**Hand-over note after the visit: tracked, radio-controlled trailer mover**

The customer sells yard equipment from a catalogue to caravan dealers, campsites and small workshops. Their people shift trailers by hand or with a tractor that doesn't fit between the rows. They want a small tracked machine that goes under the drawbar and is steered by one person walking beside it.

**Work**
- Trailers up to 2,500 kg, with up to 300 kg on the drawbar.
- Slopes up to 10%, in runs of up to 15 m, at 7 m/min under load.
- Half an hour of ordinary yard work per charge.
- It turns on the spot under a coupled trailer. The ground is concrete, gravel and mown grass, so the trailer may tilt 7° any way against the machine.
- It stops when the key is released and must not run away with a flat battery. The trailer's handbrake is there for parking.

**Trailer side**
- The drawbar is a plain round steel tube, 70 mm in diameter, with 250 mm of clear length. No drilling or welding on it.
- Under load, the tube's underside must be no more than 350 mm above the ground.
- Once a trailer has been prepared, coupling and uncoupling need no tools.

**Size and surroundings**
- Footprint within 600 × 530 mm.
- No more than 50 kg, so that two people can lift it into a van.
- Outdoor use, IP54.

**Business**
- 1,000 a year.
- Factory cost about €1,400, for a catalogue price near €3,500.

## Design

### What the slope asks of the tracks

2,500 kg on 10% needs 2.44 kN. Rolling resistance at 1.5% adds 0.37 kN, and the machine's own weight 0.04 kN: 2.85 kN in all. The trailer puts 300 kg on the machine, so with a 41.7 kg machine the tracks press down with 3,352 N. The pull therefore needs a grip of 2,850 / 3,352 = 0.85. Dry concrete may give that; wet grass won't. Below (2.44 + 0.04 − 0.37) / 3.35 = 0.63 the trailer would drag even a braked machine downhill. Ballast up to 50 kg can't cure that, so grip tests must set a lower slope or trailer weight for such ground.

Turning on the spot at a grip of 0.8 takes 0.8 × 3,352 × 0.404 / 4 = 271 N m. With track centres 281 mm apart, that is 964 N per track.

### Layout, tried at the limits

| Question | Option | Result |
|---|---|---|
| Where do the motors go? | Across the hull, back to back | Two 114 mm gearmotors need 228 mm; the hull has 108 mm inside. The machine grows from 476 to 596 mm, over the 530 limit |
| | **Inside the track drums** | A 56 mm gearmotor fits a 96.4 mm drum bore |
| How does the trailer pivot? | Plain upright pin | At 7° one track lifts 281 × tan 7° = 35 mm |
| | **Spherical plain bearing** | Turns fully, tilts 8° |
| What is the hull? | Welded steel box | 2.9 times the weight at equal wall; every slot and boss is added by hand |
| | **Aluminium extrusion** | Slots, ribs and screw bosses come from the die, which serves the cost aim |
| Where does the tower stand? | 113 mm ahead | Full pull, 197 mm up, moves the ground reaction 167 mm back, to 68 mm behind the middle: 67% on the rear drums. Rear-first, the machine tips at 1.7 kN |
| | **Mid-length** | The reaction ends 167 mm behind the middle: 91% on the rear drums. The machine tips at 3.4 kN either way |

A forward tower would share the load better between the drums, but full pull rear-first would tip the machine over its front drums. On slopes the front would have to face uphill, and safety can't hang on that rule. So the tower stands at mid-length, where the machine tips only at a grip of 202 / 197 = 1.03; tests must show that dry concrete stays below it. With less than 2,850 × 197 / (202 × 9.81) − 41.7 = 242 kg on the drawbar, full pull needs more grip than that, so light drawbar loads also call for a lower slope or trailer weight.

### Four drums, each with its own motor

The pitch radius is 56.1 mm. Four gearmotors at 40 N m give 160 / 0.0561 = 2.85 kN, exactly the need; the 60 N m peak is the only reserve. Belt friction and the higher rolling resistance of gravel and grass come on top, so stronger gearmotors must be worked out. Turning on the spot takes 27 N m per drum. At 4,300 / 216 = 19.9 rpm the belt runs at 7.02 m/min.

Each drum turns on a 6907 bearing inboard and a 6805 outboard, so the trailer's weight bypasses the gearbox. In the worst case one drum carries half the weight and one track's pull: √(1,676² + 1,426²) = 2.20 kN. With the weight on the track's edge, that puts up to 1.9 kN on the inner bearing or 1.7 kN on the outer one, before belt tension and the side force of steering. Catalogue static ratings are about 6.8 and 2.6 kN; what belt tension and side force add is still to be calculated. A 1 mm flex plate holds the gearmotor against turning but lets it follow its hub.

To save cost there are no friction brakes. Relays short the motor windings at rest instead, so the machine creeps on a slope. Each gearmotor therefore needs a spring-applied brake and, as the drum is full from end to end, a wider track unit. The 530 mm limit allows (530 − 476) / 2 = 27 mm a side; whether a brake fits in that, and at what price, must be worked out.

### Tracks and their frames

Each track has 135 teeth on 41-tooth drums and is moulded round an aramid band that carries the pull. Four 40 mm rollers support the ground run, and acetal strips share the side force of steering with the drums. A 5 mm inner and a 4 mm outer plate stand 155 mm apart on extruded spacers. The rear drum sits in a fork that slides 2.5 mm each way on a jack bolt.

### From the ball to the drawbar tube

At the deck, 43 mm below the ball, full pull moves the 2,943 N nose load 42 mm off centre. The tower plate reaches 50 mm, so it doesn't lift. The pivot stud is thinnest at its 21 mm groove: 2,850 × 28.3 / 909 = 89 MPa, counting no help from the collar.

A tongue on the tower slides into a receiver under the clamp, and a ring pin locks it. The clamp stays on the trailer. A pull along the tube rocks the tongue with 2,850 × 0.098 = 279 N m. The receiver's 66 × 4 mm tail alone would see 3 × 279,000 / (66 × 4²) = 793 MPa in twist, so two gussets close it into a box with the end plate, bridge and lower shell.

The tube lies 74 mm beside the tower, which twists the clamp with 218 N m on the level and 2,943 × (0.074 × cos 7° + 0.139 × sin 7°) = 266 N m at 7° of tilt. Four M10 bolts at 12 N m give about 24 kN; at a friction of 0.15 they hold 2 × 0.15 × 24,000 × 0.035 = 252 N m. On the level, the 34 N m left allow a pull across the tube of only 34 / 0.139 = 245 N; beyond that, and at 7° without any pull, two M8 set bolts must hold the clamp. Full pull across at 7° takes 266 + 2,850 × 0.129 = 634 N m, so a stronger clamp must hold that before release. It needs 634 / (2 × 0.15 × 0.035) = 60,400 N of bolt load; shells and bolts for that must be worked out, and whether the drawbar tube bears the grip is to be tested.

### Materials and processes at 1,000 a year

| Pieces | Material | Process |
|---|---|---|
| Body, drums, motor sleeves, spacers | 6063-T6 | Extruded, sawn, machined |
| Inner plates and forks | S355 | Laser cut, countersunk, reamed |
| Outer plates and forks, discs, motor and tower plates | S235 | Laser cut; holes reamed, tapped or countersunk where needed |
| Nut bars | S235 | Sawn, tapped |
| Drive hubs, stub axles, pivot stud | C45 | Turned |
| Inner hubs, bearing cups | 6061-T6 | Turned |
| Socket, rest of tower, clamp | S355 | Turned, sawn or laser cut and bent; zinc plated, most of it after welding |
| Tracks | CR rubber on a bought band | Pressed in a mould |
| End caps, side covers | ASA | Injection moulded |
| Rollers; guide strips | Acetal | Turned; moulded |
| Guide tabs, flex plates | 301 spring stainless | Laser cut; tabs bent |
| Roller axles, seal collars | 303 stainless | Turned |
| Battery tray, strap, board carrier | 5052-H32 | Laser cut; tray and strap bent |
| Panels; gaskets and battery pad | PC film; foam | Die cut |
| Controller board | FR4 | Etched, drilled, soldered |

Moulded pieces need draft, and extruded ones a constant section. One drum unit serves all four corners, and one cover and one cap design serve both sides and both ends.

Gearmotors, bearings, seals, battery pack, fuse, connectors, switch, ring pin and fasteners are bought.

### Power and cables

The pack holds 14.8 V × 11 Ah = 163 Wh. Full pull draws 43 A and peak 66 A, behind a 70 A fuse on an 80 A pack. Motor cables leave through the hollow stub axles and grommets in the hull wall, then plug into the board. No cable crosses the swivel.

### Building and servicing it

1. Slide the nut bars and the welded socket into the body.
2. Build drums and inner frames on the bench, then screw them to the body.
3. Add rollers, belts, outer plates, bearing cups and covers.
4. Slide in the board from the front and the battery from the rear; plug in and close the caps.
5. Fit swivel, tower and clamp.

With a side cover off, the jack bolt can be reached to tension the belt. The battery slides out at the rear, once both caps are off, its plug at the front is pulled and one tray screw is out.

### Check against the brief

| Target | Verdict |
|---|---|
| 2,500 kg on 10% | Motor pull has no margin for belt friction or soft ground; missed on wet grass and with under 242 kg on the drawbar. Elsewhere a grip above 0.85, and below the 1.03 at which the machine tips, is to be tested |
| 300 kg on the drawbar | Missed at 7° of tilt and under full pull across the tube: clamp friction falls short, and the stronger clamp must be worked out. The pivot stud's 89 MPa is below C45's yield of about 300; its notch, the tower's welds and the receiver's box remain to be calculated |
| 7 m/min | Not shown: belt runs at 7.02 under load, which leaves 0.3% for slip and falling battery voltage; the stronger gearmotors must also be faster |
| 15 m climbs | 2.1 minutes; winding heat to be tested |
| Half an hour | To be tested: 33 minutes if yard work averages 300 W, 30 if the brakes draw another 26 W to stay open. Full pull would empty the pack in 15 |
| Turn on the spot | Motors suffice at a grip of 0.8: 27 of 40 N m; gravel and grass to be tested |
| 7° tilt | Met: 8° |
| Stops, no runaway | Missed: estimated creep on the slope 0.7 m/min until the handbrake is set; to be tested with brakes. The handset, whose hold-to-run key gives the stop, isn't in the model yet; its stop, also on lost radio, must be designed |
| 70 mm tube, 250 mm clear, no drilling or welding | Met: the clamp is 202 mm long; set bolts may mark the paint |
| Tube underside 350 mm | Met: 301 mm level, 310 at full tilt |
| Coupling without tools | Met: ring pin |
| 600 × 530 mm | Met without brakes: 540 × 476; the clamp reaches 195 mm from the middle and swings inside that. Width with brakes to be checked |
| 50 kg | Met as drawn: the pieces add up to an estimated 41.7 kg, which leaves 8 for brakes, wider track units and stronger gearmotors and clamp; their weight is to be added up |
| IP54 | To be tested |
| €1,400 | Not costed; the extruded hull and shared drum unit serve it, the brakes will add to it. All parts and assembly must be priced before release |

The 4 mm clamp shells are the weakest pieces. Bolt load bends them to about 500 MPa at the surface, above S355's yield, so they fail; thicker or ribbed shells must carry the stronger clamp's bolt load.

To the buyer: the brakes, the wider track units, the stronger gearmotors and clamp and the handset are not in the model that follows. They, the tipping test on dry concrete and the limits for slippery ground and light drawbar loads hold up its release. Can you sell the machine with such limits?

design.py (build123d, millimetres) builds the pieces and their assembly, and ends with product, the parts list, where each made piece names the folder of its shop programs. Its other words: bodies: what moves as one, the first standing still; joins: how the copies of a body hold; joints: a tree, each at 0 in the pose drawn; after: joints that move first; holds_by: the pair that keeps a setting, or hand, or load; stops: copies that meet at the end of a range; couples: gears, screws, belts and cables; rolls: how it runs on the floor; cables: drawn only; order: each copy with the way it comes from, and how far; show: about six seconds of the product at work; along: threaded on before the wire is fixed; carries: the load of its use; yearly: how many are made in a year; spec: the ratings, loads, sizes and flows of such a product; turn: leaves its place by turning; drives: what moves each axis; tools: tool points with their payload; tolerances: datums, sizes and fits that matter, by piece. Part 1 of 3:

FILE: design.py
"""Tracked, radio-controlled trailer mover (long chassis, four gearmotors) with its low tower and a clamp for a 70 mm tube."""

import functools
import math

from build123d import *


# ---------------------------------------------------------------- running gear
axle_z = 68
wheelbase = 404
axle_y = wheelbase / 2
belt_width = 146
belt_back_r, tread_r = 59, axle_z
belt_teeth, drum_teeth, teeth_per_row = 135, 41, 3
tooth_pitch = 2 * wheelbase / (belt_teeth - drum_teeth)
pitch_r = drum_teeth * tooth_pitch / (2 * math.pi)
tooth_root, tooth_tip, tooth_h = 4.6, 3, 3.5
block_root, block_top, block_end_slope = 16, 10, 1
block_lengths, block_gap = (48, 32, 34), 16  # from the inner edge; every third row is reversed
reversed_row_at = 368  # along the top run
cord_t, cord_margin = 1.2, 2  # on the pitch line
belt_root_r = pitch_r - cord_t / 2  # the band lies on the lands between the teeth, of the mould's core as of the drums
disc_d, disc_t, disc_bore = 120, 3, 56.2
tension_travel = 2.5  # each way
roller_d, roller_bore, roller_inset, roller_press = 40, 20, 0.8, 0.08
roller_mid_y, roller_pitch = -9, 72
roller_ys = [roller_mid_y + k * roller_pitch for k in (-1.5, -0.5, 0.5, 1.5)]
roller_z = axle_z - belt_root_r + tooth_h + roller_d / 2
roller_axle_d, roller_bearing_d, roller_bearing_w, roller_bearing_land = 12, 28, 8, 17  # 6001
roller_spigot_d, roller_spigot_l, roller_spigot_press, roller_spigot_play = 10, 4.5, 0.03, 0.3
strip_length, strip_t, strip_zs, strip_ramp, strip_boss_h, strip_hole = 260, 4, (10.5, 48), (12, 2), 1, 12.6

# ---------------------------------------------------------------- body
body_length, body_half, body_wall = 440, 58, 4
rail_z, belly_z, deck_z, top_z = 21, 36, 154, 170
deck_t = 5
channel_half, undercut_half, undercut_h = 39, 46.5, 9
wing_half, wing_under_z, wing_r, wing_crown_x = 91.5, 144, 66, 44
wing_wall = 3.2
flute_r, flute_depth, flutes, flute_first, flute_step = 4, 0.3, 7, 19, 3.8  # degrees from the crown
slot_zs = (29.2, 114)  # T-slots for the side plates
slot_mouth, slot_w, slot_depth, slot_lip, slot_boss_r = 6, 10.4, 5, 3, 12
slot_back_x = body_half - 2 * slot_lip - slot_depth
port_x, port_zs, port_boss_d, port_thread_l = 52, (41, 150), 12.6, 10  # solid bosses, tapped for the caps
cable_hole_d = 12
spine_w, spine_z = 16, 133  # a rib under the deck, tapped for the socket and the battery tray
tower_y = 0  # at mid-length the machine is as hard to tip forwards as backwards
socket_screws, socket_thread_l = [(0, -12), (0, 12)], 14
deck_screw_x = 44
deck_screws = [(sx * deck_screw_x, tower_y + sy * 28) for sx in (-1, 1) for sy in (-1, 1)]

# ---------------------------------------------------------------- side frames, by distance from the centre plane
inner_plate_t, outer_plate_t, running_gap, hub_proud = 5, 4, 1, 0.5
inner_face_x = body_half + inner_plate_t
inner_disc_x = inner_face_x + running_gap
belt_x = inner_disc_x + disc_t + hub_proud
outer_disc_x = belt_x + belt_width + hub_proud
outer_plate_x = outer_disc_x + disc_t + running_gap
outer_face_x = outer_plate_x + outer_plate_t
frame_span = outer_plate_x - inner_face_x
inner_nose_r, inner_corner_y, inner_corner_r = 21, 146, 8
outer_plate_r = 49
spacer_size, spacer_wall, spacer_boss, spacer_z, spacer_pitch, spacer_thread_l = (64, 40), 2.5, 10, 80, 94, 14
fork_front, fork_shoulder, fork_zs, fork_gaps = 58, 115, (57, 102), (4, 2)  # the rear drum's fork slides to tension the track
frame_screw_ys, fork_screw_ys = ((-148, -94, -20, 75), (-148, -94, -20)), ((128, 147), (75, 147))  # lower and upper row
spanner_window_y, driver_way = 35, 7
nut_bar = (376, 10, 4)  # flush with the body's front end
plate_window = (36, 28, 5)
dowel_d, dowel_l, dowel_sunk, dowel_position = 5, 12, 8, 0.06  # ISO 2338
jack_x, jack_l = 170, 40
tab_y, tab_top_z, tab_foot_z, tab_flare_z = 135, 143, 97, 122
tab_t, tab_foot_w, tab_flat, tab_flare, tab_angle, tab_bend_r = 2, 14, 14, 3, 30, 8
tab_screw_zs = (102, 111)

# ---------------------------------------------------------------- drum unit
main_bore, main_d, main_w, main_land = 35, 55, 10, 40  # 6907: the inner bearing takes the side force of steering
bearing_bore, bearing_d, bearing_w, bearing_land = 25, 37, 7, 28.5  # 6805: the outer bearing floats
seal_bore, seal_d, seal_w, seal_stop = 40, 47, 4, (45, 0.5)  # G 40 x 47 x 4
drum_bore, drum_boss_d, drum_seat_d, drum_seat_depth = 96.4, 9, 98, 4.5
groove_top, groove_floor, groove_depth = 5.6, 4, 3.8
drum_screw_r, drum_screws = 45, 6
hub_flange_t, hub_pilot_d, hub_length, hub_boss_d = 5, 56, 19, 64
spigot_play, lead_in = 0.06, 0.5
tight, easy = 0.015, 0.02  # the bearing rings that turn are pressed (k5, N7), those that stand are pushed
inner_bearing_x = inner_disc_x + seal_w + seal_stop[1]
outer_bearing_x = outer_plate_x + 1
bore_clip, shaft_clip = (58, 2.15, 2), (23.9, 1.3, 1.2)  # groove diameter, groove width and thickness to DIN 472 and DIN 471
stub_screw_r, stub_thread_l, collar_press = 12.5, 13, 0.03
motor_cable_d, grommet_squeeze, grommet_l = 6, 1, 10
axle_flange_x, axle_flange_d, axle_flange_t, axle_recess = 84, 78, 5, (55, 1.5)
flex_d, flex_bore, flex_t = 77, 54.5, 1
sleeve_x = axle_flange_x + axle_flange_t + flex_t
sleeve_bore, sleeve_wall, sleeve_length, foot_flat, foot_h = 56.4, 2.6, 113, 21.5, 4.5
sleeve_screw_r, sleeve_boss_d = 32.5, 10
motor_face_x, motor_plate_t = sleeve_x + sleeve_length, 5
gearbox_d, gearbox_l, motor_d, motor_l, motor_gland = 56, 56, 52, 58, (10, 5)
gearbox_pilot, gearbox_screw_r, gearbox_thread_l = (32, 3), 22.5, 10
shaft_d, shaft_l, shaft_inside = 17, 25.5, 18
shaft_hex, shaft_play = 14, 0.05  # 65 MPa on the hub's six flanks at 40 N m
drive_hub_x = outer_disc_x - hub_flange_t
cup_d, cup_length, cup_floor_t, cup_flange_d, cup_flange_t, cup_screw_at = 44, 14, 1.8, 68, 4, 20.5

# ---------------------------------------------------------------- side cover
cover_r, cover_wall, cover_rim_h, cover_dome_r, cover_h = 52, 2.5, 7, 42, 20
cover_crown_r, cover_field_r, cover_field_depth, cover_bulge = 19, 16.5, 0.7, (32, 15.8)
cover_screws = [(sx * 103, sy * 41) for sx in (-1, 1) for sy in (-1, 1)]
cover_pocket_d, cover_pad = 9.5, (30, 12, 8.5)

# ---------------------------------------------------------------- end cap: x across, y up from the floor, z outward from its rim
cap_gap, cap_wall, cap_draft, cap_chin = 1, 3, 4, 14
cap_bottom, cap_ledge, cap_corner_r = 35.5, 155, 5
cap_crown, cap_crown_y, cap_face_r = 38, 82, 200
ear_under, ear_proud = 141, 1
panel_y, panel_depth, panel_slope, panel_recess_half, panel_sill, smile_slope = 125, 25, 13.5, 38.5, 96.5, 52
panel_size = (73, 53, 0.5)
button_at, lamp_at = (22, -11), (-22, -11)
button_hole, lamp_hole = 12.2, 3.1
panel_seal = (12, 15, 0.6)
fitting_z = panel_size[2] + panel_seal[2] - 0.1  # the seal is squeezed by a sixth
nose_r, nose_axis, nose_bottom = 10.5, 16.3, 112
cap_groove_ys, cap_groove = (82, 67.5, 53), (78, 6, 1.2)
cap_seat, cap_pocket_r, cap_foot_d, cap_boss_r = 3, 6.5, 7.6, 8.3
scallop_y, scallop_r, scallop_floor = slot_zs[1], 10, 10
bar_top, bar_t, bar_slot, bar_slot_y, bar_slot_pitch = 167, 4, (13, 4), 160.5, 15.2
gasket_t, gasket_w = 1.5, 4

# ---------------------------------------------------------------- tower: heights from the centre of its ball
ball_z, tower_lean = 197, 8
tower_plate, tower_plate_hole = (92, 100, 8), 48.2
socket_d, socket_top_z, socket_bore, socket_spigot, socket_set_z = 60, 212, 42, (48, tower_plate[2]), 201
socket_z = deck_z + tower_plate[2]
socket_flare = [(4, 0), (4, 0.6), (1.2, 3), (0, 6)]
ball_bore, ball_d, ball_w, race_d, race_w = 25, 40.7, 28, 47, 18  # GEG25 spherical plain bearing
race_clip, race_clip_back = (49.5, 1.85, 1.75), 4  # a circlip without inward lugs, in the DIN 472 groove, holds the bearing down when the tower bears on its stop
stud_head, stud_top, stud_groove, stud_thread, stud_key = (32, 4), 44, (21, 6.6), (24, 1.5), (10.1, 6, 10.2, 8)
tower_d, tower_wall, collar_z, collar_top, collar_neck_d, collar_thread_z, lock_screw_z = 50, 4, 18.6, 33, 29, 29, 25
collar_bead = (1.2, 4.6)
tongue_top = 295 - ball_z
tongue_t, tongue_w, tongue_back, tongue_taper_x, tongue_tip, tongue_nose_r, tongue_hole = 6, 75, -33, 25, 92, 26, 14
tongue_lug_w = 35  # at its root: the flanks centre the tongue in the end plate's window
tongue_z = tongue_top - tongue_t
pin_x, pin_d, pin_hole, eye_r, lug_t = -50, 10, 11, 12.5, 5
lower_lug_z, lower_lug_w = 73, 42
pin_length, pin_head, ring_r, ring_wire, ring_z = 36, (13, 13), 21.5, 2.5, 7

# ---------------------------------------------------------------- clamp
tube_d, tube_x = 70, 74
shell_t, shell_length, shell_width, shell_depth, shell_bend_r, shell_flat = 4, 202, 135, 30, 6, 4.5
shell_lift = 2
split_z = tongue_top + shell_lift + shell_t + shell_depth
clamp_bolts = [(sx * 56, sy * 83) for sx in (-1, 1) for sy in (-1, 1)]  # 12 N m each on top of the lock nut's own running torque
set_bolt_ys = (-76, 76)
jaw_travel = 13
receiver_t, receiver_w, receiver_bend_r, receiver_end, receiver_tail_w = 4, 92, 4, 38, 66
tail_flat, tail_angle = 1, 12  # the tail rises to the lower shell and leads a high tongue in
rail_w, rail_h, rail_length, rail_ramp, rail_play = 12, 10, 64, 30, 1  # the ramps lead a low tongue in
receiver_bottom = tongue_z - rail_play - rail_h
end_plate_t, end_plate_top, window_w, window_top = 5, 120, tongue_lug_w + 1, tongue_top + 1
receiver_lug_z = tongue_z - rail_play - lug_t
bridge_rise = (tube_x - shell_width / 2 - tongue_back, split_z - shell_t - end_plate_top)
gusset_y = 28  # each side, well inside the bridge's open flanks

# ---------------------------------------------------------------- electrics
floor_z = belly_z + body_wall
board_y, board_size, board_lift = -96, (88, 208, 1.6), 6
board_z = floor_z + board_lift
board_holes = [(0, -98), *((sx * x, y) for sx in (-1, 1) for x, y in ((39.5, -99), (33.5, 29), (33.5, 99)))]
carrier_size, socket_window, socket_window_y, plug_window = (88, 214, 4), (70, 64, 3), -59, (13, 5)
carrier_screws = [(sx * 39.5, y) for sx in (-1, 1) for y in (-45, 55)]
power_stage_y, gap_pad, relay_y = -11, (72, 22, 2.4), -39
motor_sockets = [(sx * 19.5, y) for sx in (-1, 1) for y in (-83, -69)]
battery_socket, panel_socket, antenna_socket = (0, -77), (-20, -98), (20, -98)
xt30, xt90, xh4, mmcx = (10.2, 5.2, 8), (21, 10.4, 14), (12.4, 5.8, 7), (2.4, 3.6, 5)
xt30_pins, xt90_pins = (5, 2.7), (11, 6)  # pitch and hole
tray_t, tray_w, tray_z, tray_front, tray_bend_r = 3, 106, 79, -45, 3
tray_flange_w, tray_flange_top, tray_screw_z, tray_thread_l = 30, 148, 141, 11
guide_rib, tray_play = (5, 3), 0.5
pack_y, pack_size, pack_pad_t = 85, (76, 150, 42), 6
strap_w, strap_foot, strap_wing, strap_screw_y = 30, 20, 16, 91
fuse_y, fuse_size, fuse_screw_x, fuse_foot_t = -28, (56, 22, 18), 34, 3

PITCH = {3: 0.5, 4: 0.7, 5: 0.8, 6: 1, 8: 1.25, 10: 1.5}
CLEARANCE = {3: 3.4, 4: 4.5, 5: 5.5, 6: 6.6, 8: 9, 10: 11}
SUNK_HEAD = {4: 8.96, 5: 11.2}  # ISO 10642
SIDES = (-1, 1)
FOOT = (Align.CENTER, Align.CENTER, Align.MIN)


# ================================================================ sketches and cutters that many pieces use
def sin(angle):
    return math.sin(math.radians(angle))


def cos(angle):
    return math.cos(math.radians(angle))


def tan(angle):
    return math.tan(math.radians(angle))


def circle_of(radius, count, start=0):
    return [(radius * cos(start + 360 * k / count), radius * sin(start + 360 * k / count)) for k in range(count)]


def corners(x, y):
    return [(sx * x, sy * y) for sx in SIDES for sy in SIDES]


def shape_of(points, plane=Plane.XY):
    """A face inside the points."""
    area = sum(a[0] * b[1] - a[1] * b[0] for a, b in zip(points, [*points[1:], points[0]]))
    with BuildSketch(plane) as sketch:
        Polygon(*(points if area > 0 else points[::-1]), align=None)
    return sketch.sketch


def half_section(outside, bore=None):
    """What a turned piece is revolved from: (radius, z) along its outside and along its bore, both rising."""
    bore = bore or [(0, outside[0][1]), (0, outside[-1][1])]
    return shape_of([*outside, *bore[::-1]], Plane.XZ)


def barrel(d, z0, z1, edge=lead_in):
    """A diameter with a chamfer at both ends; a negative edge gives a bore."""
    return [(d / 2 - edge, z0), (d / 2, z0 + abs(edge)), (d / 2, z1 - abs(edge)), (d / 2 - edge, z1)]


def ring_section(d0, d1, z0, z1):
    return half_section([(d1 / 2, z0), (d1 / 2, z1)], [(d0 / 2, z0), (d0 / 2, z1)])


def drill_depth(d, depth):
    return depth + 2 * PITCH[d]


def tapped(d, depth):
    """A blind tapped hole below z = 0, with the tap drill's run-out and point."""
    core, end = (d - PITCH[d]) / 2, drill_depth(d, depth)
    with BuildPart() as hole:
        revolve(shape_of([(0, 0), (d / 2, 0), (d / 2, -depth), (core, -depth), (core, -end), (0, -end - core / tan(59))], Plane.XZ), Axis.Z)
    return hole.part


def drilled(d, depth):
    """A blind hole below z = 0, with the drill's point."""
    with BuildPart() as hole:
        revolve(shape_of([(0, 0), (d / 2, 0), (d / 2, -depth), (0, -depth - d / 2 / tan(59))], Plane.XZ), Axis.Z)
    return hole.part


def hex_socket(across, top, depth):
    with BuildPart() as socket:
        with BuildSketch(Plane.XY.offset(top)):
            RegularPolygon(across / 2, 6, major_radius=False)
        extrude(amount=-depth)
    return socket.part


def sunk(d, depth):
    """A countersunk clearance hole below z = 0."""
    head, hole = SUNK_HEAD[d] / 2, CLEARANCE[d] / 2
    with BuildPart() as cutter:
        revolve(shape_of([(0, 0), (head, 0), (hole, hole - head), (hole, -depth), (0, -depth)], Plane.XZ), Axis.Z)
    return cutter.part


def facing(point, way):
    return Plane(origin=point, z_dir=way).location


def bent_section(start, heading, runs, t, plane):
    """The section of a bent strip. Runs follow its right-hand face: a length, or (angle, inner radius), positive to the left."""
    at, edges = Vector(*start), ([], [])
    for run in runs:
        along, left = Vector(cos(heading), sin(heading)), Vector(-sin(heading), cos(heading))
        if isinstance(run, tuple):
            angle, radius = run
            centre = at + left * (radius + t if angle > 0 else -radius)
            for face, point in zip(edges, (at, at + left * t)):
                face.append(Edge.make_three_point_arc(*(centre + (point - centre).rotate(Axis.Z, angle * k / 2) for k in range(3))))
            at, heading = edges[0][-1] @ 1, heading + angle
        else:
            for face, point in zip(edges, (at, at + left * t)):
                face.append(Edge.make_line(point, point + along * run))
            at += along * run
    ends = [Edge.make_line(edges[0][k] @ u, edges[1][k] @ u) for k, u in ((0, 0), (-1, 1))]
    return plane * Face(Wire([*edges[0], *edges[1], *ends]))


def drafted(width, height, radius, at, z0, z1, draft):
    """A block with round corners whose sides lean in by draft as it rises (out, if negative)."""
    with BuildPart() as block:
        for z in (z0, z1):
            lean = (z - z0) * tan(draft)
            with BuildSketch(Plane.XY.offset(z)):
                with Locations(at):
                    RectangleRounded(width - 2 * lean, height - 2 * lean, max(radius - lean, 0.5))
        loft(ruled=True)
    return block.part


def flared(radius, at, z0, z1, draft=2):
    return Solid.make_cone(radius, radius + (z1 - z0) * tan(draft), z1 - z0, Plane((*at, z0)))


# ================================================================ body
@functools.cache
def body_section():
    """The extrusion, x across and y up: box, deck channel with undercut lips, hollow ribbed wings, T-slots, spine and screw bosses."""
    crown = (wing_crown_x, top_z - wing_r)
    inside = body_half - body_wall
    low = (Align.MIN, Align.MIN)
    with BuildSketch() as wing:
        with Locations(crown):
            Circle(wing_r)
        with Locations((wing_crown_x, wing_under_z)):
            Rectangle(wing_half - wing_crown_x, top_z, align=low, mode=Mode.INTERSECT)
        with Locations(crown), PolarLocations(wing_r + flute_r - flute_depth, flutes, 90 - flute_first, -flute_step * (flutes - 1), endpoint=True):
            Circle(flute_r, mode=Mode.SUBTRACT)
    with BuildSketch() as void:
        with Locations((undercut_half + wing_wall, deck_z + 1), (body_half, wing_under_z + wing_wall)):
            Rectangle(wing_half, top_z, align=low)
        with Locations(crown):
            Circle(wing_r - wing_wall - flute_depth, mode=Mode.INTERSECT)
        fillet(void.vertices(), 1.5)
    with BuildSketch() as room:
        with Locations((0, floor_z)):
            Rectangle(inside, deck_z - deck_t - floor_z, align=low)
        with Locations(*[(port_x, z) for z in port_zs]):
            Circle(port_boss_d / 2, mode=Mode.SUBTRACT)
        with Locations((0, deck_z)):
            RectangleRounded(spine_w, 2 * (deck_z - spine_z), 3, mode=Mode.SUBTRACT)
        with Locations((body_half, slot_zs[1])):
            Circle(slot_boss_r, mode=Mode.SUBTRACT)
        with Locations((inside, tray_z - guide_rib[1] / 2), (inside, tray_z + tray_t + tray_play + guide_rib[1] / 2)):  # the battery tray slides between them
            RectangleRounded(2 * guide_rib[0], guide_rib[1], 1, mode=Mode.SUBTRACT)
    with BuildSketch() as section:
        add(shape_of([(0, belly_z), (slot_back_x, belly_z), (slot_back_x, rail_z), (body_half, rail_z), (body_half, deck_z), (undercut_half, deck_z + undercut_h),
                      (wing_crown_x, top_z), (channel_half, top_z), (channel_half, deck_z), (0, deck_z)]))
        add(wing.sketch)
        with Locations((0, deck_z)):
            Rectangle(undercut_half, undercut_h, align=low, mode=Mode.SUBTRACT)
        add([void.sketch, room.sketch], mode=Mode.SUBTRACT)
        for z in slot_zs:
            with Locations((body_half - slot_lip - slot_depth / 2, z)):
                Rectangle(slot_depth, slot_w, mode=Mode.SUBTRACT)
            with Locations((body_half, z)):
                Rectangle(2 * slot_lip + 1, slot_mouth, mode=Mode.SUBTRACT)
        edges_in_reach = [(slot_back_x, rail_z), (body_half, rail_z), (channel_half, top_z), (wing_half, wing_under_z), (body_half, wing_under_z), (slot_back_x, belly_z)]
        fillet([v for v in section.vertices() if any(math.dist((v.X, v.Y), p) < 0.01 for p in edges_in_reach)], 1.2)
        mirror(about=Plane.YZ)
    return section.sketch


def make_body():
    with BuildPart() as body:
        extrude(Plane.XZ * body_section(), body_length / 2, both=True)
        with Locations(*[facing((x, y, axle_z), (x, 0, 0)) for x, y in corners(body_half, axle_y)]):
            Hole(cable_hole_d / 2, body_wall)
        with Locations(*[facing((x, y, z), (0, y, 0)) for x, y in corners(port_x, body_length / 2) for z in port_zs]):
            add(tapped(4, port_thread_l), mode=Mode.SUBTRACT)
        with Locations(*[(x, y, top_z) for x, y in deck_screws]):
            Hole(2, top_z - deck_z - 1)
        with Locations(*[(x, tower_y + y, deck_z) for x, y in socket_screws]):
            add(tapped(8, socket_thread_l), mode=Mode.SUBTRACT)
        with Locations(facing((0, body_length / 2, tray_screw_z), (0, 1, 0))):
            add(tapped(5, tray_thread_l), mode=Mode.SUBTRACT)
        with Locations(*[(x, board_y + y, belly_z) for x, y in carrier_screws]):
            Hole(CLEARANCE[4] / 2, body_wall)
    return body.part


# ================================================================ end caps
panel_plane = Plane(origin=(0, panel_y, panel_depth), x_dir=(1, 0, 0), z_dir=(0, sin(panel_slope), cos(panel_slope)))
cap_reach = cap_crown + 4


def cap_face(inset):
    """The ball whose skin is the cap's face."""
    with BuildPart() as ball:
        with Locations((0, cap_crown_y, cap_crown - cap_face_r)):
            Sphere(cap_face_r - inset, rotation=(90, -90, 0))
    return ball.part


def cap_ear(inset, side):
    """The ear that closes a wing."""
    with BuildPart() as ear:
        for z in (0, cap_reach - 14):
            lean = inset + z * tan(2)
            radius, tip, under = wing_r + ear_proud - lean, wing_half + ear_proud - lean, ear_under + lean
            root, centre = (channel_half + lean if inset else channel_half - 3), top_z - wing_r
            on_arc = lambda x: (side * x, centre + math.sqrt(radius**2 - (x - wing_crown_x) ** 2))
            with BuildSketch(Plane.XY.offset(z)):
                with BuildLine():
                    ThreePointArc(on_arc(root), on_arc(wing_half - 20), on_arc(tip - inset))
                    Polyline(on_arc(tip - inset), (side * (tip - inset), under + 1.5), (side * body_half, under), (side * root, under), on_arc(root))
                make_face()
        loft(ruled=True)
    return ear.part


def cap_recess(grown):
    """The deck channel's mouth, the sloping panel seat and the crescent below it."""
    depth = lambda y: panel_depth - (y - panel_y) * tan(panel_slope) - grown / cos(panel_slope)
    ledge = lambda z: cap_ledge - z * tan(cap_draft)
    knee = cap_ledge - (panel_depth - (cap_ledge - panel_y) * tan(panel_slope)) * tan(cap_draft)
    sill = panel_sill - grown * 0.4
    foot = (sill - 16 * sin(smile_slope), depth(sill) + 16 * cos(smile_slope))
    head = [(top_z + 10, depth(top_z + 10))] if grown else [(knee, depth(knee)), (ledge(-1), -1), (top_z + 10, -1)]
    with BuildPart() as recess:
        extrude(shape_of([foot, (sill, depth(sill)), *head, (top_z + 10, cap_reach + 5), (foot[0], cap_reach + 5)], Plane.YZ), body_half, both=True)
        half, lean = panel_recess_half + grown, 60 * tan(2)
        extrude(shape_of([(-half, -2), (half, -2), (half + lean, 58), (-half - lean, 58)], Plane.XZ), 200, both=True, mode=Mode.INTERSECT)
    return recess.part


def cap_box(inset, top):
    with BuildPart() as box:
        add(drafted(2 * (body_half - inset), top - cap_bottom - 2 * inset, cap_corner_r - inset + 2, (0, (top + cap_bottom) / 2), 0, cap_reach, cap_draft))
        split(bisect_by=Plane(origin=(0, cap_bottom + inset + cap_seat * tan(cap_draft), cap_seat + 0.5), z_dir=(0, cos(cap_chin), -sin(cap_chin))))
    return box.part


def cap_nose(inset):
    """The half cylinder that houses the antenna."""
    with BuildPart() as nose:
        with Locations(facing((0, nose_bottom, nose_axis), (0, 1, 0))):
            Cylinder(nose_r - inset, top_z - nose_bottom, align=FOOT)
        with Locations((0, nose_bottom, nose_axis)):
            Box(2 * (nose_r - inset), top_z - nose_bottom, nose_axis / 2, align=(Align.CENTER, Align.MIN, Align.MAX))
        split(bisect_by=Plane(origin=(0, cap_ledge - inset, 0), z_dir=(0, cos(cap_draft), sin(cap_draft))), keep=Keep.BOTTOM)
    return nose.part


def cap_corner(side, grown, z0):
    """The notch for a lower screw."""
    size = 30 + 2 * grown
    return drafted(size, size, cap_pocket_r + grown, (side * (port_x - cap_pocket_r + 15), port_zs[0] + cap_pocket_r - 15), z0, cap_reach, -2)


@functools.cache
def cap_skin():
    """All that the cap's outside encloses."""
    with BuildPart() as grooves:
        add([drafted(*cap_groove[:2], 1, (0, y), cap_crown - 14, cap_reach, -3) for y in cap_groove_ys])
        add(cap_face(cap_groove[2]), mode=Mode.SUBTRACT)
    with BuildPart() as skin:
        add([cap_box(0, cap_ledge + 3), *(cap_ear(0, side) for side in SIDES)])
        add(cap_face(0), mode=Mode.INTERSECT)
        add(cap_recess(0), mode=Mode.SUBTRACT)
        add(cap_nose(0))
        add(drafted(2 * channel_half + 4, bar_top - deck_z + 1, 1, (0, (bar_top + deck_z - 1) / 2), 0, bar_t, cap_draft))
        add([drafted(*bar_slot, 0.8, (k * bar_slot_pitch, bar_slot_y), -0.5, bar_t + 1, -cap_draft) for k in range(-2, 3)], mode=Mode.SUBTRACT)
        add(grooves.part, mode=Mode.SUBTRACT)
        for side in SIDES:
            add([flared(cap_pocket_r, (side * port_x, port_zs[1]), cap_seat, cap_reach), flared(scallop_r, (side * body_half, scallop_y), scallop_floor, cap_reach),
                 cap_corner(side, 0, cap_seat)], mode=Mode.SUBTRACT)
    return skin.part


@functools.cache
def cap_room():
    """The cap's hollows and screw holes"""
    bosses = [flared(cap_boss_r, (side * port_x, port_zs[1]), -1, cap_reach) for side in SIDES]
    with BuildPart() as ears:
        add([cap_ear(cap_wall, side) for side in SIDES])
        add(cap_face(cap_wall), mode=Mode.INTERSECT)
        add([*bosses, drafted(2 * port_x + 8, 30, 1, (0, cap_ledge - 15.5), -1, cap_reach, -1)], mode=Mode.SUBTRACT)
    with BuildPart() as rings:  # each presses the gasket round the end of a T-slot
        add([flared(scallop_r + cap_wall - 0.4, (side * body_half, scallop_y), -1, cap_reach) for side in SIDES])
        add([flared(scallop_r, (side * body_half, scallop_y), -2, scallop_floor - cap_wall, -2) for side in SIDES], mode=Mode.SUBTRACT)
    with BuildPart() as room:
        add(cap_box(cap_wall, cap_ledge))
        add(cap_face(cap_wall), mode=Mode.INTERSECT)
        add(cap_recess(cap_wall), mode=Mode.SUBTRACT)
        add(cap_nose(cap_wall))
        add([*bosses, rings.part, *(cap_corner(side, cap_wall, -1) for side in SIDES)], mode=Mode.SUBTRACT)
        add(ears.part)
        add([flared(CLEARANCE[4] / 2 + 0.1, (side * port_x, z), -cap_gap, cap_seat, -1) for side in SIDES for z in port_zs])
    return room.part


def cap_feet():
    """Pads that bear on the body and set the gasket's squeeze"""
    return [flared(cap_foot_d / 2, (side * port_x, z), -cap_gap, 0, 3) for side in SIDES for z in port_zs]


def make_end_cap():
    with BuildPart() as cap:
        add([cap_skin(), *cap_feet()])
        add(cap_room(), mode=Mode.SUBTRACT)
        for at, d in ((button_at, button_hole), (lamp_at, lamp_hole)):
            with Locations(panel_plane * Pos(*at)):
                Hole(d / 2, cap_wall + 1)
    return cap.part


def panel_outline():
    """The film, notched round the antenna's nose."""
    centre, long, short = (panel_depth - nose_axis) / sin(panel_slope), nose_r / sin(panel_slope) + 0.5, nose_r + 0.4
    on_notch = lambda angle: (short * sin(angle), centre - long * cos(angle))
    with BuildSketch() as panel:
        RectangleRounded(*panel_size[:2], 1)
        with BuildSketch(mode=Mode.SUBTRACT):
            with BuildLine():
                for arc in ((-84, -62, -42), (-42, -29, -16), (-16, 0, 16), (16, 29, 42), (42, 62, 84)):
                    ThreePointArc(*map(on_notch, arc))
                Line(on_notch(84), on_notch(-84))
            make_face()
        with Locations(button_at):
            Circle(button_hole / 2, mode=Mode.SUBTRACT)
    return panel.sketch


def make_front_panel():
    with BuildPart() as panel:
        extrude(panel_outline(), panel_size[2], dir=(0, 0, 1))
        with Locations(lamp_at):
            Hole(lamp_hole / 2, 1)
    return panel.part


def make_rear_panel():
    with BuildPart() as panel:
        extrude(panel_outline(), panel_size[2], dir=(0, 0, 1))
    return panel.part


def make_cap_gasket():
    ports = [(side * port_x, z) for side in SIDES for z in port_zs]
    with BuildPart() as gasket:
        with BuildSketch():
            with Locations((0, (belly_z + deck_z) / 2)):
                RectangleRounded(2 * body_half, deck_z - belly_z, 1)
            with BuildSketch(mode=Mode.SUBTRACT):
                with Locations((0, (belly_z + deck_z) / 2)):
                    Rectangle(2 * (body_half - gasket_w), deck_z - belly_z - 2 * gasket_w)
                with Locations(*ports):
                    Circle(cap_foot_d / 2 + gasket_w, mode=Mode.SUBTRACT)
                with Locations(*[(side * body_half, scallop_y) for side in SIDES]):
                    Circle(scallop_r + cap_wall, mode=Mode.SUBTRACT)
            with Locations(*ports):
                Circle(cap_foot_d / 2 + 0.2, mode=Mode.SUBTRACT)
            for x, z in ports:
                with Locations((x + math.copysign(5, x), z + math.copysign(5, z - axle_z))):
                    Rectangle(10, 10, mode=Mode.SUBTRACT)
        extrude(amount=gasket_t)
    return gasket.part


# ================================================================ track
def on_belt(run):
    """The place at this distance along the belt's pitch line: the origin lies on the line between the axles, and +y points outward."""
    wrap = math.pi * pitch_r
    half, run = divmod(run % (2 * (wheelbase + wrap)), wheelbase + wrap)
    place = Pos(run - axle_y, 0) if run <= wheelbase else Pos(axle_y, 0) * Rot(Z=-math.degrees((run - wheelbase) / pitch_r))
    return Rot(Z=180 * half) * place


def drum_phase(end):
    """The angle at which a belt tooth lies on the drum at this end of the belt."""
    start = wheelbase if end > 0 else 2 * wheelbase + math.pi * pitch_r
    return 90 * end - math.degrees((reversed_row_at - start) % tooth_pitch / pitch_r)


def tread_block(z0, z1):
    with BuildPart() as block:
        for y, width, short in ((belt_back_r - 1, block_root, 0), (tread_r, block_top, block_end_slope)):
            a, b = z0 + short * (z0 > 0), z1 - short * (z1 < belt_width)
            with BuildSketch(Plane.XZ.offset(-y)):
                with Locations((0, (a + b) / 2)):
                    Rectangle(width, b - a)
        loft(ruled=True)
    return block.part


def belt_inside():
    """What the belt encloses, with a gap for each of its teeth."""
    tooth = shape_of([(x * width / 2, y) for width, y, way in ((tooth_root, belt_root_r + 0.1, 1), (tooth_tip, belt_root_r - tooth_h, -1)) for x in (way, -way)])
    with BuildSketch() as inside:
        SlotCenterToCenter(wheelbase, 2 * belt_root_r)
        add([on_belt(reversed_row_at + k * tooth_pitch) * tooth for k in range(belt_teeth)], mode=Mode.SUBTRACT)
    return inside.sketch


@functools.cache
def track_skin():
    """All that the tread encloses."""
    rows = []
    for lengths in (block_lengths[::-1], block_lengths, block_lengths):
        starts = [sum(lengths[:k]) + k * block_gap for k in range(len(lengths))]
        rows.append([tread_block(z, z + length) for z, length in zip(starts, lengths)])
    with BuildPart() as skin:
        with BuildSketch():
            SlotCenterToCenter(wheelbase, 2 * belt_back_r)
        extrude(amount=belt_width)
        add([on_belt(reversed_row_at + k * teeth_per_row * tooth_pitch) * block for k in range(belt_teeth // teeth_per_row) for block in rows[k % len(rows)]])
    return skin.part


def make_track_cord():  # carries the pull; it is drawn taut over the mould's core, and the teeth flow through its open weave
    with BuildPart() as cord:
        with BuildSketch(Plane.XY.offset(cord_margin)):
            SlotCenterToCenter(wheelbase, 2 * (belt_root_r + cord_t))
            SlotCenterToCenter(wheelbase, 2 * belt_root_r, mode=Mode.SUBTRACT)
        extrude(amount=belt_width - 2 * cord_margin)
    return cord.part


def make_track():
    with BuildPart() as track:
        add(track_skin())
        extrude(belt_inside(), belt_width, dir=(0, 0, 1), mode=Mode.SUBTRACT)
        add(make_track_cord(), mode=Mode.SUBTRACT)
    return track.part


# ================================================================ drum unit: z runs outward along the axle
drum_holes = circle_of(drum_screw_r, drum_screws)
arm_holes, sleeve_holes = circle_of(sleeve_screw_r, 3), circle_of(sleeve_screw_r, 3, 60)
gearbox_holes = circle_of(gearbox_screw_r, 4, 45)
stub_holes, stub_dowels = circle_of(stub_screw_r, 4, 45), circle_of(stub_screw_r, 2)
drum_thread_l, sleeve_thread_l = 10, 13
dowel_seat, dowel_slip, dowel_loose = dowel_d - easy, dowel_d + 0.03, dowel_d + 0.1  # one dowel places a stub axle; the other, in a drilled hole, only keeps it from turning


def drum_section():
    rim = []
    for k in range(drum_teeth):
        for across, radius in ((-groove_top, belt_root_r), (-groove_floor, belt_root_r - groove_depth), (groove_floor, belt_root_r - groove_depth), (groove_top, belt_root_r)):
            angle = 360 * k / drum_teeth + math.degrees(across / 2 / radius)
            rim.append((radius * cos(angle), radius * sin(angle)))
    with BuildSketch() as room:
        Circle(drum_bore / 2)
        with PolarLocations(drum_screw_r + 3, drum_screws):
            SlotCenterToCenter(6, drum_boss_d, mode=Mode.SUBTRACT)
    with BuildSketch() as section:
        add(shape_of(rim))
        add(room.sketch, mode=Mode.SUBTRACT)
    return section.sketch


def seat_bore(d, depth, inner_d):
    """A seat from z = 0 down, with its lead-in."""
    return [(inner_d / 2, -depth), (d / 2, -depth), (d / 2, -lead_in), (d / 2 + lead_in, 0)]


drum_seat = seat_bore(drum_seat_d, drum_seat_depth, 2 * drum_screw_r - drum_boss_d - 1)


def both_ends(length):
    return [Rot(X=180), Pos(Z=length)]


def make_drum():
    with BuildPart() as drum:
        extrude(drum_section(), belt_width, dir=(0, 0, 1))
        for end in both_ends(belt_width):
            revolve(end * half_section(drum_seat), Axis.Z, mode=Mode.SUBTRACT)
            with Locations(*[end * Pos(x, y, -drum_seat_depth) for x, y in drum_holes]):
                add(tapped(4, drum_thread_l), mode=Mode.SUBTRACT)
    return drum.part


def make_wheel_disc():
    with BuildPart() as disc:
        with BuildSketch():
            Circle(disc_d / 2)
            Circle(disc_bore / 2, mode=Mode.SUBTRACT)
        extrude(amount=disc_t)
        with Locations(*[(x, y, disc_t) for x, y in drum_holes]):
            add(sunk(4, disc_t), mode=Mode.SUBTRACT)
    return disc.part


hub_seat_z = inner_bearing_x - inner_disc_x
inner_hub_outside = [*barrel(hub_pilot_d, 0, disc_t)[:2], (hub_pilot_d / 2, disc_t), *barrel(drum_seat_d - spigot_play, disc_t, disc_t + hub_flange_t),
                     (hub_boss_d / 2, disc_t + hub_flange_t), *barrel(hub_boss_d, 0, hub_length)[2:]]
inner_hub_bore = [*barrel(seal_d, 0, seal_w, -lead_in)[:2], (seal_d / 2, seal_w), (seal_stop[0] / 2, seal_w), (seal_stop[0] / 2, hub_seat_z),
                  ((main_d - tight) / 2, hub_seat_z), *barrel(main_d - tight, 0, hub_length, -lead_in)[2:]]
bore_clip_z = hub_seat_z + main_w


def make_inner_hub():
    with BuildPart() as hub:
        revolve(half_section(inner_hub_outside, inner_hub_bore), Axis.Z)
        revolve(ring_section(seal_d, bore_clip[0], bore_clip_z, bore_clip_z + bore_clip[1]), Axis.Z, mode=Mode.SUBTRACT)
        with Locations(*drum_holes):
            Hole(CLEARANCE[4] / 2)
    return hub.part


journal_z = outer_bearing_x - drive_hub_x
drive_hub_length = journal_z + bearing_w + 3
drive_hub_outside = [*barrel(drum_seat_d - spigot_play, 0, hub_flange_t), (hub_pilot_d / 2, hub_flange_t), *barrel(hub_pilot_d, 0, hub_flange_t + disc_t)[2:],
                     (bearing_land / 2, hub_flange_t + disc_t), (bearing_land / 2, journal_z), ((bearing_bore + tight) / 2, journal_z), *barrel(bearing_bore + tight, 0, drive_hub_length)[2:]]
drive_hub_bore = [*barrel(shaft_hex, 0, drive_hub_length, -1.5)[:2], (shaft_hex / 2, drive_hub_length)]
shaft_clip_z = journal_z + bearing_w


def make_drive_hub():
    with BuildPart() as hub:
        revolve(half_section(drive_hub_outside, drive_hub_bore), Axis.Z)
        revolve(ring_section(shaft_clip[0], bearing_land, shaft_clip_z, shaft_clip_z + shaft_clip[1]), Axis.Z, mode=Mode.SUBTRACT)
        add(hex_socket(shaft_hex + shaft_play, drive_hub_length, drive_hub_length), mode=Mode.SUBTRACT)
        with Locations(*drum_holes):
            Hole(CLEARANCE[4] / 2)
    return hub.part


axle_shoulder_z, axle_flange_z = inner_bearing_x + main_w - inner_face_x, axle_flange_x - inner_face_x
axle_length = axle_flange_z + axle_flange_t
stub_axle_outside = [*barrel(main_bore - easy, 0, axle_shoulder_z)[:2], ((main_bore - easy) / 2, axle_shoulder_z), (main_land / 2, axle_shoulder_z), (main_land / 2, axle_flange_z),
                     *barrel(axle_flange_d, axle_flange_z, axle_length, 0.3)]
recess_z = axle_length - axle_recess[1]
stub_axle_bore = [*barrel(cable_hole_d, 0, recess_z, -1), (axle_recess[0] / 2, recess_z), (axle_recess[0] / 2, axle_length)]


def three_flats(start, z, height):
    """What is milled off a flange or a sleeve's end to leave three feet."""
    with BuildPart() as waste:
        with Locations((0, 0, z)), PolarLocations(foot_flat, 3, start):
            Box(axle_flange_d / 2, axle_flange_d, height, align=(Align.MIN, Align.CENTER, Align.MIN))
    return waste.part


def make_stub_axle():
    """Screwed and dowelled to its side plate; its three arms take the motor's reaction from the flex plate."""
    with BuildPart() as axle:
        revolve(half_section(stub_axle_outside, stub_axle_bore), Axis.Z)
        add(three_flats(60, axle_flange_z, axle_flange_t), mode=Mode.SUBTRACT)
        with Locations(*arm_holes):
            Hole(2.5)
        with Locations(*[facing((x, y, 0), (0, 0, -1)) for x, y in stub_holes]):
            add(tapped(5, stub_thread_l), mode=Mode.SUBTRACT)
        with Locations(*[facing((x, y, 0), (0, 0, -1)) for x, y in stub_dowels]):
            add(drilled(dowel_seat, dowel_sunk + 1), mode=Mode.SUBTRACT)
    return axle.part


collar_length = inner_bearing_x - inner_face_x - 0.1
seal_collar_outside = barrel(seal_bore, 0, collar_length)
seal_collar_bore = barrel(main_bore - easy - collar_press, 0, collar_length, -0.3)


def make_seal_collar():
    with BuildPart() as collar:
        revolve(half_section(seal_collar_outside, seal_collar_bore), Axis.Z)
    return collar.part


def make_flex_plate():
    """Stiff against turning and soft against tilting, so the gearmotor follows its hub and its shaft carries torque alone: 0.5 mm of offset puts 20 N on it."""
    with BuildPart() as plate:
        with BuildSketch():
            Circle(flex_d / 2)
            Circle(flex_bore / 2, mode=Mode.SUBTRACT)
        extrude(amount=flex_t)
        with Locations(*arm_holes, *sleeve_holes):
            Hole(CLEARANCE[5] / 2)
    return plate.part


def sleeve_section():
    with BuildSketch() as section:
        Circle(sleeve_bore / 2 + sleeve_wall)
        with PolarLocations(sleeve_screw_r - 2, 3, 60):
            SlotCenterToCenter(4, sleeve_boss_d)
        Circle(sleeve_bore / 2, mode=Mode.SUBTRACT)
    return section.sketch


def make_motor_sleeve():
    with BuildPart() as sleeve:
        extrude(sleeve_section(), sleeve_length)
        add(three_flats(0, 0, foot_h), mode=Mode.SUBTRACT)
        with Locations(*[end * Pos(x, y) for end in both_ends(sleeve_length) for x, y in sleeve_holes]):
            add(tapped(5, sleeve_thread_l), mode=Mode.SUBTRACT)
    return sleeve.part


def make_motor_plate():
    with BuildPart() as plate:
        with BuildSketch():
            Circle(axle_flange_d / 2)
            Circle(gearbox_pilot[0] / 2 + 0.1, mode=Mode.SUBTRACT)
        extrude(amount=motor_plate_t)
        with Locations(*[(x, y, motor_plate_t) for x, y in sleeve_holes + gearbox_holes]):
            add(sunk(5, motor_plate_t), mode=Mode.SUBTRACT)
    return plate.part


cup_outside = [*barrel(cup_d, 0, cup_length)[:2], (cup_d / 2, outer_plate_t), *barrel(cup_flange_d, outer_plate_t, outer_plate_t + cup_flange_t, 0.3),
               (cup_d / 2, outer_plate_t + cup_flange_t), *barrel(cup_d, 0, cup_length)[2:]]
cup_floor_z = cup_length - cup_floor_t  # the bore has no shoulder, and the bearing floats by 1 each way
cup_bore = [*barrel(bearing_d + easy, 0, cup_floor_z, -lead_in)[:2], ((bearing_d + easy) / 2, cup_floor_z), (0, cup_floor_z), (0, cup_length)]
cup_holes = corners(cup_screw_at, cup_screw_at)


def make_bearing_cup():
    with BuildPart() as cup:
        revolve(half_section(cup_outside, cup_bore), Axis.Z)
        with Locations(*cup_holes):
            Hole(CLEARANCE[4] / 2)
    return cup.part


# ================================================================ side frames: x runs to the rear, y up from the axles
def about(x, y, points):
    return [(x + dx, y + dy) for dx, dy in points]


spacer_at = [(k * spacer_pitch, spacer_z - axle_z) for k in (-1, 0, 1)]  # the third is the fork's
spacer_holes = corners((spacer_size[0] - spacer_boss) / 2, (spacer_size[1] - spacer_boss) / 2)
spacer_dowels = [(side * (spacer_size[0] - spacer_boss) / 2, 0) for side in SIDES]
spacer_screws = [hole for at in spacer_at for hole in about(*at, spacer_holes)]
main_screws, fork_spacer_screws = spacer_screws[:8], spacer_screws[8:]
main_dowels, fork_dowels = about(*spacer_at[0], spacer_dowels), about(*spacer_at[2], spacer_dowels)
roller_holes = [(y, roller_z - axle_z) for y in roller_ys]
frame_holes, fork_holes = ([(y, z - axle_z) for z, row in zip(slot_zs, rows) for y in row] for rows in (frame_screw_ys, fork_screw_ys))
tab_holes = [(side * tab_y, z - axle_z) for side in SIDES for z in tab_screw_zs]
plate_back_holes, fork_back_holes = main_screws + about(-axle_y, 0, stub_holes), fork_spacer_screws + about(axle_y, 0, stub_holes)
(plate_pin, plate_loose_pin), (fork_pin, fork_loose_pin) = (about(end * axle_y, 0, stub_dowels) for end in SIDES)
plate_pins, fork_pins = [*main_dowels, plate_pin], [*fork_dowels, fork_pin]
plate_taps, fork_taps = about(-axle_y, 0, cup_holes) + tab_holes[:2] + cover_screws, about(axle_y, 0, cup_holes) + tab_holes[2:]


def fork_zone(front, room, tongue):
    """Where the fork lies, with room to slide if asked. Its inner plate steps over the last roller; its outer plate is a tongue between two prongs."""
    gap_y, gap_z = fork_gaps if room else (0, 0)
    low, high, shoulder, far = fork_zs[0] - gap_z - axle_z, fork_zs[1] + gap_z - axle_z, fork_shoulder - gap_y, 2 * axle_y
    top = [(shoulder, axle_z), (shoulder, high), (front, high)] if tongue else [(front, axle_z)]
    with BuildSketch() as zone:
        add(shape_of([(front, low), (shoulder, low), (shoulder, -axle_z), (far, -axle_z), (far, axle_z), *top]))
        fillet(zone.vertices(), 3)
    return zone.sketch


def inner_outline():
    """Inner plate and inner fork together."""
    top, bottom = slot_zs[1] - axle_z + inner_corner_r, rail_z - axle_z
    flank = math.degrees(math.atan2(top - inner_nose_r, axle_y - inner_corner_y)) + 8
    nose = [(axle_y + inner_nose_r * sin(flank), way * inner_nose_r * cos(flank)) for way in (1, -1)]
    knees = [(x - (abs(z) - abs(y)) / tan(flank), z) for (x, y), z in zip(nose, (top, bottom))]
    with BuildSketch() as outline:
        with BuildLine():
            Polyline((0, top), knees[0], nose[0])
            ThreePointArc(nose[0], (axle_y + inner_nose_r, 0), nose[1])
            Polyline(nose[1], knees[1], (0, bottom))
            mirror(about=Plane.YZ)
        make_face()
        fillet([v for v in outline.vertices() if abs(v.X) > 1 and abs(v.Y) > inner_nose_r], inner_corner_r)
        with Locations((-axle_y, 0), (axle_y, 0)):
            Circle(cable_hole_d / 2, mode=Mode.SUBTRACT)
        with Locations(*spacer_at):
            RectangleRounded(*plate_window, mode=Mode.SUBTRACT)
    return outline.sketch


def make_right_inner_plate():
    with BuildPart() as plate:
        with BuildSketch():
            add(inner_outline())
            add(fork_zone(fork_front - fork_gaps[0], room=True, tongue=False), mode=Mode.SUBTRACT)
        extrude(amount=inner_plate_t, dir=(0, 0, 1))
        with Locations(*[(x, y, inner_plate_t) for x, y in frame_holes], *[facing((x, y, 0), (0, 0, -1)) for x, y in plate_back_holes]):
            add(sunk(5, inner_plate_t), mode=Mode.SUBTRACT)
        for holes, d in ((plate_pins, dowel_slip), ([plate_loose_pin], dowel_loose), (roller_holes, roller_spigot_d)):
            with Locations(*holes):
                Hole(d / 2)
    return plate.part


def make_right_inner_fork():
    with BuildPart() as plate:
        with BuildSketch():
            add(inner_outline())
            add(fork_zone(fork_front, room=False, tongue=False), mode=Mode.INTERSECT)
            with Locations(*fork_holes):
                SlotCenterToCenter(2 * tension_travel, CLEARANCE[5], mode=Mode.SUBTRACT)
        extrude(amount=inner_plate_t, dir=(0, 0, 1))
        with Locations(*[facing((x, y, 0), (0, 0, -1)) for x, y in fork_back_holes]):
            add(sunk(5, inner_plate_t), mode=Mode.SUBTRACT)
        for holes, d in ((fork_pins, dowel_slip), ([fork_loose_pin], dowel_loose)):
            with Locations(*holes):
                Hole(d / 2)
    return plate.part


def left_hand(right):
    with BuildPart() as left:
        add(mirror(right, about=Plane.XY.offset(inner_plate_t / 2), mode=Mode.PRIVATE))
    return left.part


def make_left_inner_plate():
    return left_hand(make_right_inner_plate())


def make_left_inner_fork():
    return left_hand(make_right_inner_fork())


def outer_outline():
    """Outer plate and outer fork together. The fork's nose leaves room to slide in the cover, and a hex key reaches the fork's screws through the slots."""
    with BuildSketch() as outline:
        with Locations((-tension_travel / 2, 0)):
            SlotCenterToCenter(wheelbase - tension_travel, 2 * outer_plate_r)
        with Locations((-axle_y, 0), (axle_y, 0)):
            Circle(cup_d / 2 + 0.1, mode=Mode.SUBTRACT)
        with Locations(*spacer_at):
            RectangleRounded(*plate_window, mode=Mode.SUBTRACT)
        with Locations(*[(x, y) for x, y in fork_holes if y < 0]):
            SlotCenterToCenter(2 * tension_travel, driver_way, mode=Mode.SUBTRACT)
        with Locations(*[(x, y + driver_way / 2) for x, y in fork_holes if y > 0]):
            RectangleRounded(2 * tension_travel + driver_way, 2 * driver_way, 3, mode=Mode.SUBTRACT)
    return outline.sketch


def make_outer_plate():
    with BuildPart() as plate:
        with BuildSketch():
            add(outer_outline())
            add(fork_zone(spanner_window_y, room=True, tongue=True), mode=Mode.SUBTRACT)
        extrude(amount=outer_plate_t, dir=(0, 0, 1))
        for holes, d in ((main_screws, CLEARANCE[5]), (main_dowels, dowel_slip), (roller_holes, roller_spigot_d + roller_spigot_play), (plate_taps, 4)):
            with Locations(*holes):
                Hole(d / 2)
    return plate.part


def make_outer_fork():
    with BuildPart() as plate:
        with BuildSketch():
            add(outer_outline())
            add(fork_zone(fork_front, room=False, tongue=True), mode=Mode.INTERSECT)
        extrude(amount=outer_plate_t, dir=(0, 0, 1))
        for holes, d in ((fork_spacer_screws, CLEARANCE[5]), (fork_dowels, dowel_slip), (fork_taps, 4)):
            with Locations(*holes):
                Hole(d / 2)
    return plate.part


nut_bar_taps = sorted({x for x, _ in frame_holes + fork_holes})


def make_nut_bar():
    with BuildPart() as bar:
        with Locations((-body_length / 2, 0)):
            Box(*nut_bar, align=(Align.MIN, Align.CENTER, Align.MIN))
        with Locations(*[(x, 0) for x in nut_bar_taps]):
            Hole(2.5)
    return bar.part


def spacer_section():
    with BuildSketch() as room:
        Rectangle(spacer_size[0] - 2 * spacer_wall, spacer_size[1] - 2 * spacer_wall)
        with Locations(*spacer_holes, *spacer_dowels):
            Rectangle(spacer_boss, spacer_boss, mode=Mode.SUBTRACT)
        fillet(room.vertices(), 2)
    with BuildSketch() as section:
        RectangleRounded(*spacer_size, 2)
        add(room.sketch, mode=Mode.SUBTRACT)
    return section.sketch


jack_tap = (spacer_size[0] / 2, 0, jack_x - inner_face_x)


def make_spacer():
    """A box section that sets the frame's width and holds its plates in line. The cross hole takes the jack bolt in the middle spacer."""
    with BuildPart() as spacer:
        extrude(spacer_section(), frame_span, dir=(0, 0, 1))
        for end in both_ends(frame_span):
            with Locations(*[end * Pos(*at) for at in spacer_holes]):
                add(tapped(5, spacer_thread_l), mode=Mode.SUBTRACT)
            with Locations(*[end * Pos(*at) for at in spacer_dowels]):
                add(drilled(dowel_seat, dowel_sunk + 1), mode=Mode.SUBTRACT)
        with Locations(facing(jack_tap, (1, 0, 0))):
            Hole(3, spacer_boss + 1)
    return spacer.part


roller_length = belt_width - 2 * roller_inset
roller_outside = barrel(roller_d, 0, roller_length, 1)
roller_seat = seat_bore(roller_bearing_d - roller_press, roller_bearing_w, roller_bore)


def make_roller():
    with BuildPart() as roller:
        revolve(half_section(roller_outside, [(roller_bore / 2, 0), (roller_bore / 2, roller_length)]), Axis.Z)
        for end in both_ends(roller_length):
            revolve(end * half_section(roller_seat), Axis.Z, mode=Mode.SUBTRACT)
    return roller.part


roller_span, pressed_spigot_d = frame_span - 0.5, roller_spigot_d + roller_spigot_press  # the spacers alone set the frame's width
roller_axle_outside = [*barrel(pressed_spigot_d, -roller_spigot_l, 0)[:2], (pressed_spigot_d / 2, 0), *barrel(roller_axle_d, 0, roller_span, 0.3),
                       (pressed_spigot_d / 2, roller_span), *barrel(pressed_spigot_d, 0, roller_span + roller_spigot_l)[2:]]

def make_roller_axle():
    """Either end is pressed into the inner plate; the other slips into the outer plate."""
    with BuildPart() as axle:
        revolve(half_section(roller_axle_outside), Axis.Z)
    return axle.part


strip_holes = [(y - roller_mid_y, 0) for y in roller_ys]


def make_guide_strip():
    """Hangs on the roller axles beside the track's loaded run, and takes the side force of steering."""
    low, high = (z - roller_z for z in strip_zs)
    end, (run, fall) = strip_length / 2, strip_ramp
    with BuildPart() as strip:
        add(drafted(strip_length, high - low, 3, (0, (low + high) / 2), 0, strip_t, 2))
        for side in SIDES:
            extrude(shape_of([(side * (end - run), strip_t), (side * end, strip_t - fall), (side * end, strip_t)], Plane.XZ), axle_z, both=True, mode=Mode.SUBTRACT)
        add([flared(roller_bearing_land / 2, at, strip_t, strip_t + strip_boss_h, -2) for at in strip_holes])
        add([flared(strip_hole / 2, at, 0, strip_t + strip_boss_h, 1) for at in strip_holes], mode=Mode.SUBTRACT)
    return strip.part


def make_guide_tab():
    """Keeps the belt from walking off; both edges flare away from it."""
    wing = [tab_flat / 2, (tab_angle, tab_bend_r), tab_flare]
    with BuildPart() as tab:
        extrude(bent_section((0, 0), 0, wing, tab_t, Plane.XZ.offset(-tab_flare_z + tab_foot_z)), tab_top_z - tab_flare_z, dir=(0, 1, 0))
        Box(tab_foot_w / 2, tab_flare_z - tab_foot_z, tab_t, align=Align.MIN)
        mirror(about=Plane.YZ)
        with Locations(*[(0, z - tab_foot_z) for z in tab_screw_zs]):
            Hole(CLEARANCE[4] / 2)
    return tab.part


# ================================================================ side cover
def cover_body(inset):
    """The cover's outside, or with its wall as inset the room inside."""
    edge, rim, crown = cover_r - inset, cover_rim_h - inset, cover_h - inset
    foot, bulge = (cover_dome_r - inset * 0.4, rim + 0.4), (cover_bulge[0] - inset * 0.55, cover_bulge[1] - inset * 0.85)
    with BuildSketch(Plane.YZ) as half:
        with BuildLine():
            Polyline((0, crown - cover_field_depth), (0, 0), (edge, 0), (edge - rim * tan(2), rim), foot)
            ThreePointArc(foot, bulge, (cover_crown_r, crown))
            Polyline((cover_crown_r, crown), (cover_field_r + 0.7, crown), (cover_field_r, crown - cover_field_depth), (0, crown - cover_field_depth))
        make_face()
        fillet(half.vertices().sort_by(Axis.X)[-2], 0.8 if inset else 1.5)
    with BuildPart() as cover:
        extrude(half.sketch, axle_y, both=True)
        revolve(Pos(-axle_y) * half.sketch, Axis((-axle_y, 0, 0), (0, 0, 1)), 180)
        add(Rot(Z=180) * cover.part)
    return cover.part


@functools.cache
def cover_skin():
    pad_w, pad_h, pad_top = cover_pad
    with BuildPart() as skin:
        add(cover_body(0))
        add([drafted(pad_w, pad_h, 1, (side * tab_y, cover_r - 0.5 - pad_h / 2), cover_rim_h - 2, pad_top, 3) for side in SIDES])
        add([flared(cover_pocket_d / 2, at, outer_plate_t + cover_wall, cover_h) for at in cover_screws], mode=Mode.SUBTRACT)
    return skin.part


@functools.cache
def cover_room():
    pad_w, pad_h, pad_top = cover_pad
    with BuildPart() as room:
        add(cover_body(cover_wall))
        add([drafted(pad_w - 2 * cover_wall, pad_h - 1, 1, (side * tab_y, cover_r - 1 - cover_wall - pad_h / 2), 0, pad_top - cover_wall, 3) for side in SIDES])
        add([flared(cover_pocket_d / 2 + 1.8, at, outer_plate_t, cover_h) for at in cover_screws], mode=Mode.SUBTRACT)
        add([flared(CLEARANCE[4] / 2 + 0.3, at, outer_plate_t, outer_plate_t + cover_wall, -1) for at in cover_screws])
    return room.part


def make_side_cover():
    with BuildPart() as cover:
        add(cover_skin())
        add(cover_room(), mode=Mode.SUBTRACT)
    return cover.part


# ================================================================ tower
def make_tower_plate():
    """Slides under the deck's lips with 1 to spare; the tips of the four deck screws stand in its notches."""
    with BuildPart() as plate:
        with BuildSketch():
            RectangleRounded(*tower_plate[:2], 3)
            Circle(tower_plate_hole / 2, mode=Mode.SUBTRACT)
            with Locations(*[(x + math.copysign(3, x), y - tower_y) for x, y in deck_screws]):
                SlotCenterToCenter(6, 5, mode=Mode.SUBTRACT)
        extrude(amount=tower_plate[2])
    return plate.part


socket_h, socket_screw_z, race_z = socket_top_z - socket_z, socket_set_z - socket_z, ball_z - race_w / 2 - socket_z
socket_outside = [*barrel(socket_spigot[0], -socket_spigot[1], 0)[:2], (socket_spigot[0] / 2, 0), *((socket_d / 2 + out, z) for out, z in socket_flare),
                  *barrel(socket_d, 0, socket_h, 0.8)[2:]]
socket_inside = [(0, -socket_spigot[1]), (0, 0), (socket_bore / 2, 0), (socket_bore / 2, race_z), ((race_d + easy) / 2, race_z), *barrel(race_d + easy, 0, socket_h, -lead_in)[2:]]
socket_taps = circle_of(socket_d / 2, 4, -90)
race_clip_z = race_z + race_w


def make_socket():
    """Two screws through its floor draw it and its plate down on the deck."""
    with BuildPart() as socket:
        revolve(half_section(socket_outside, socket_inside), Axis.Z)
        revolve(ring_section(socket_bore, race_clip[0], race_clip_z, race_clip_z + race_clip[1]), Axis.Z, mode=Mode.SUBTRACT)
        with Locations(*[facing((x, y, socket_screw_z), (x, y, 0)) for x, y in socket_taps]):
            Hole(4, socket_d / 4)
        with Locations(*socket_screws):
            Hole(CLEARANCE[8] / 2, socket_spigot[1])
    return socket.part


stud_d = ball_bore - 2 * easy
stud_groove_z = (lock_screw_z - stud_groove[1] / 2, lock_screw_z + stud_groove[1] / 2)
stud_outside = [*barrel(stud_head[0], -ball_w / 2 - stud_head[1], -ball_w / 2), (stud_d / 2, -ball_w / 2), (stud_d / 2, lock_screw_z), (stud_thread[0] / 2, lock_screw_z),
                *barrel(stud_thread[0], 0, stud_top, 1.2)[2:]]


def make_pivot_stud():
    """Screws into the collar and clamps the ball; a hex key through the tongue's hole turns it, and the set screw locks it"""
    with BuildPart() as stud:
        revolve(half_section(stud_outside), Axis.Z)
        revolve(ring_section(stud_groove[0], stud_head[0], *stud_groove_z), Axis.Z, mode=Mode.SUBTRACT)
        add([hex_socket(stud_key[0], stud_top, stud_key[1]), Pos(Z=stud_top) * drilled(*stud_key[2:])], mode=Mode.SUBTRACT)
    return stud.part


collar_spigot_d, bead_z = tower_d - 2 * tower_wall - 0.4, collar_top - collar_bead[1]
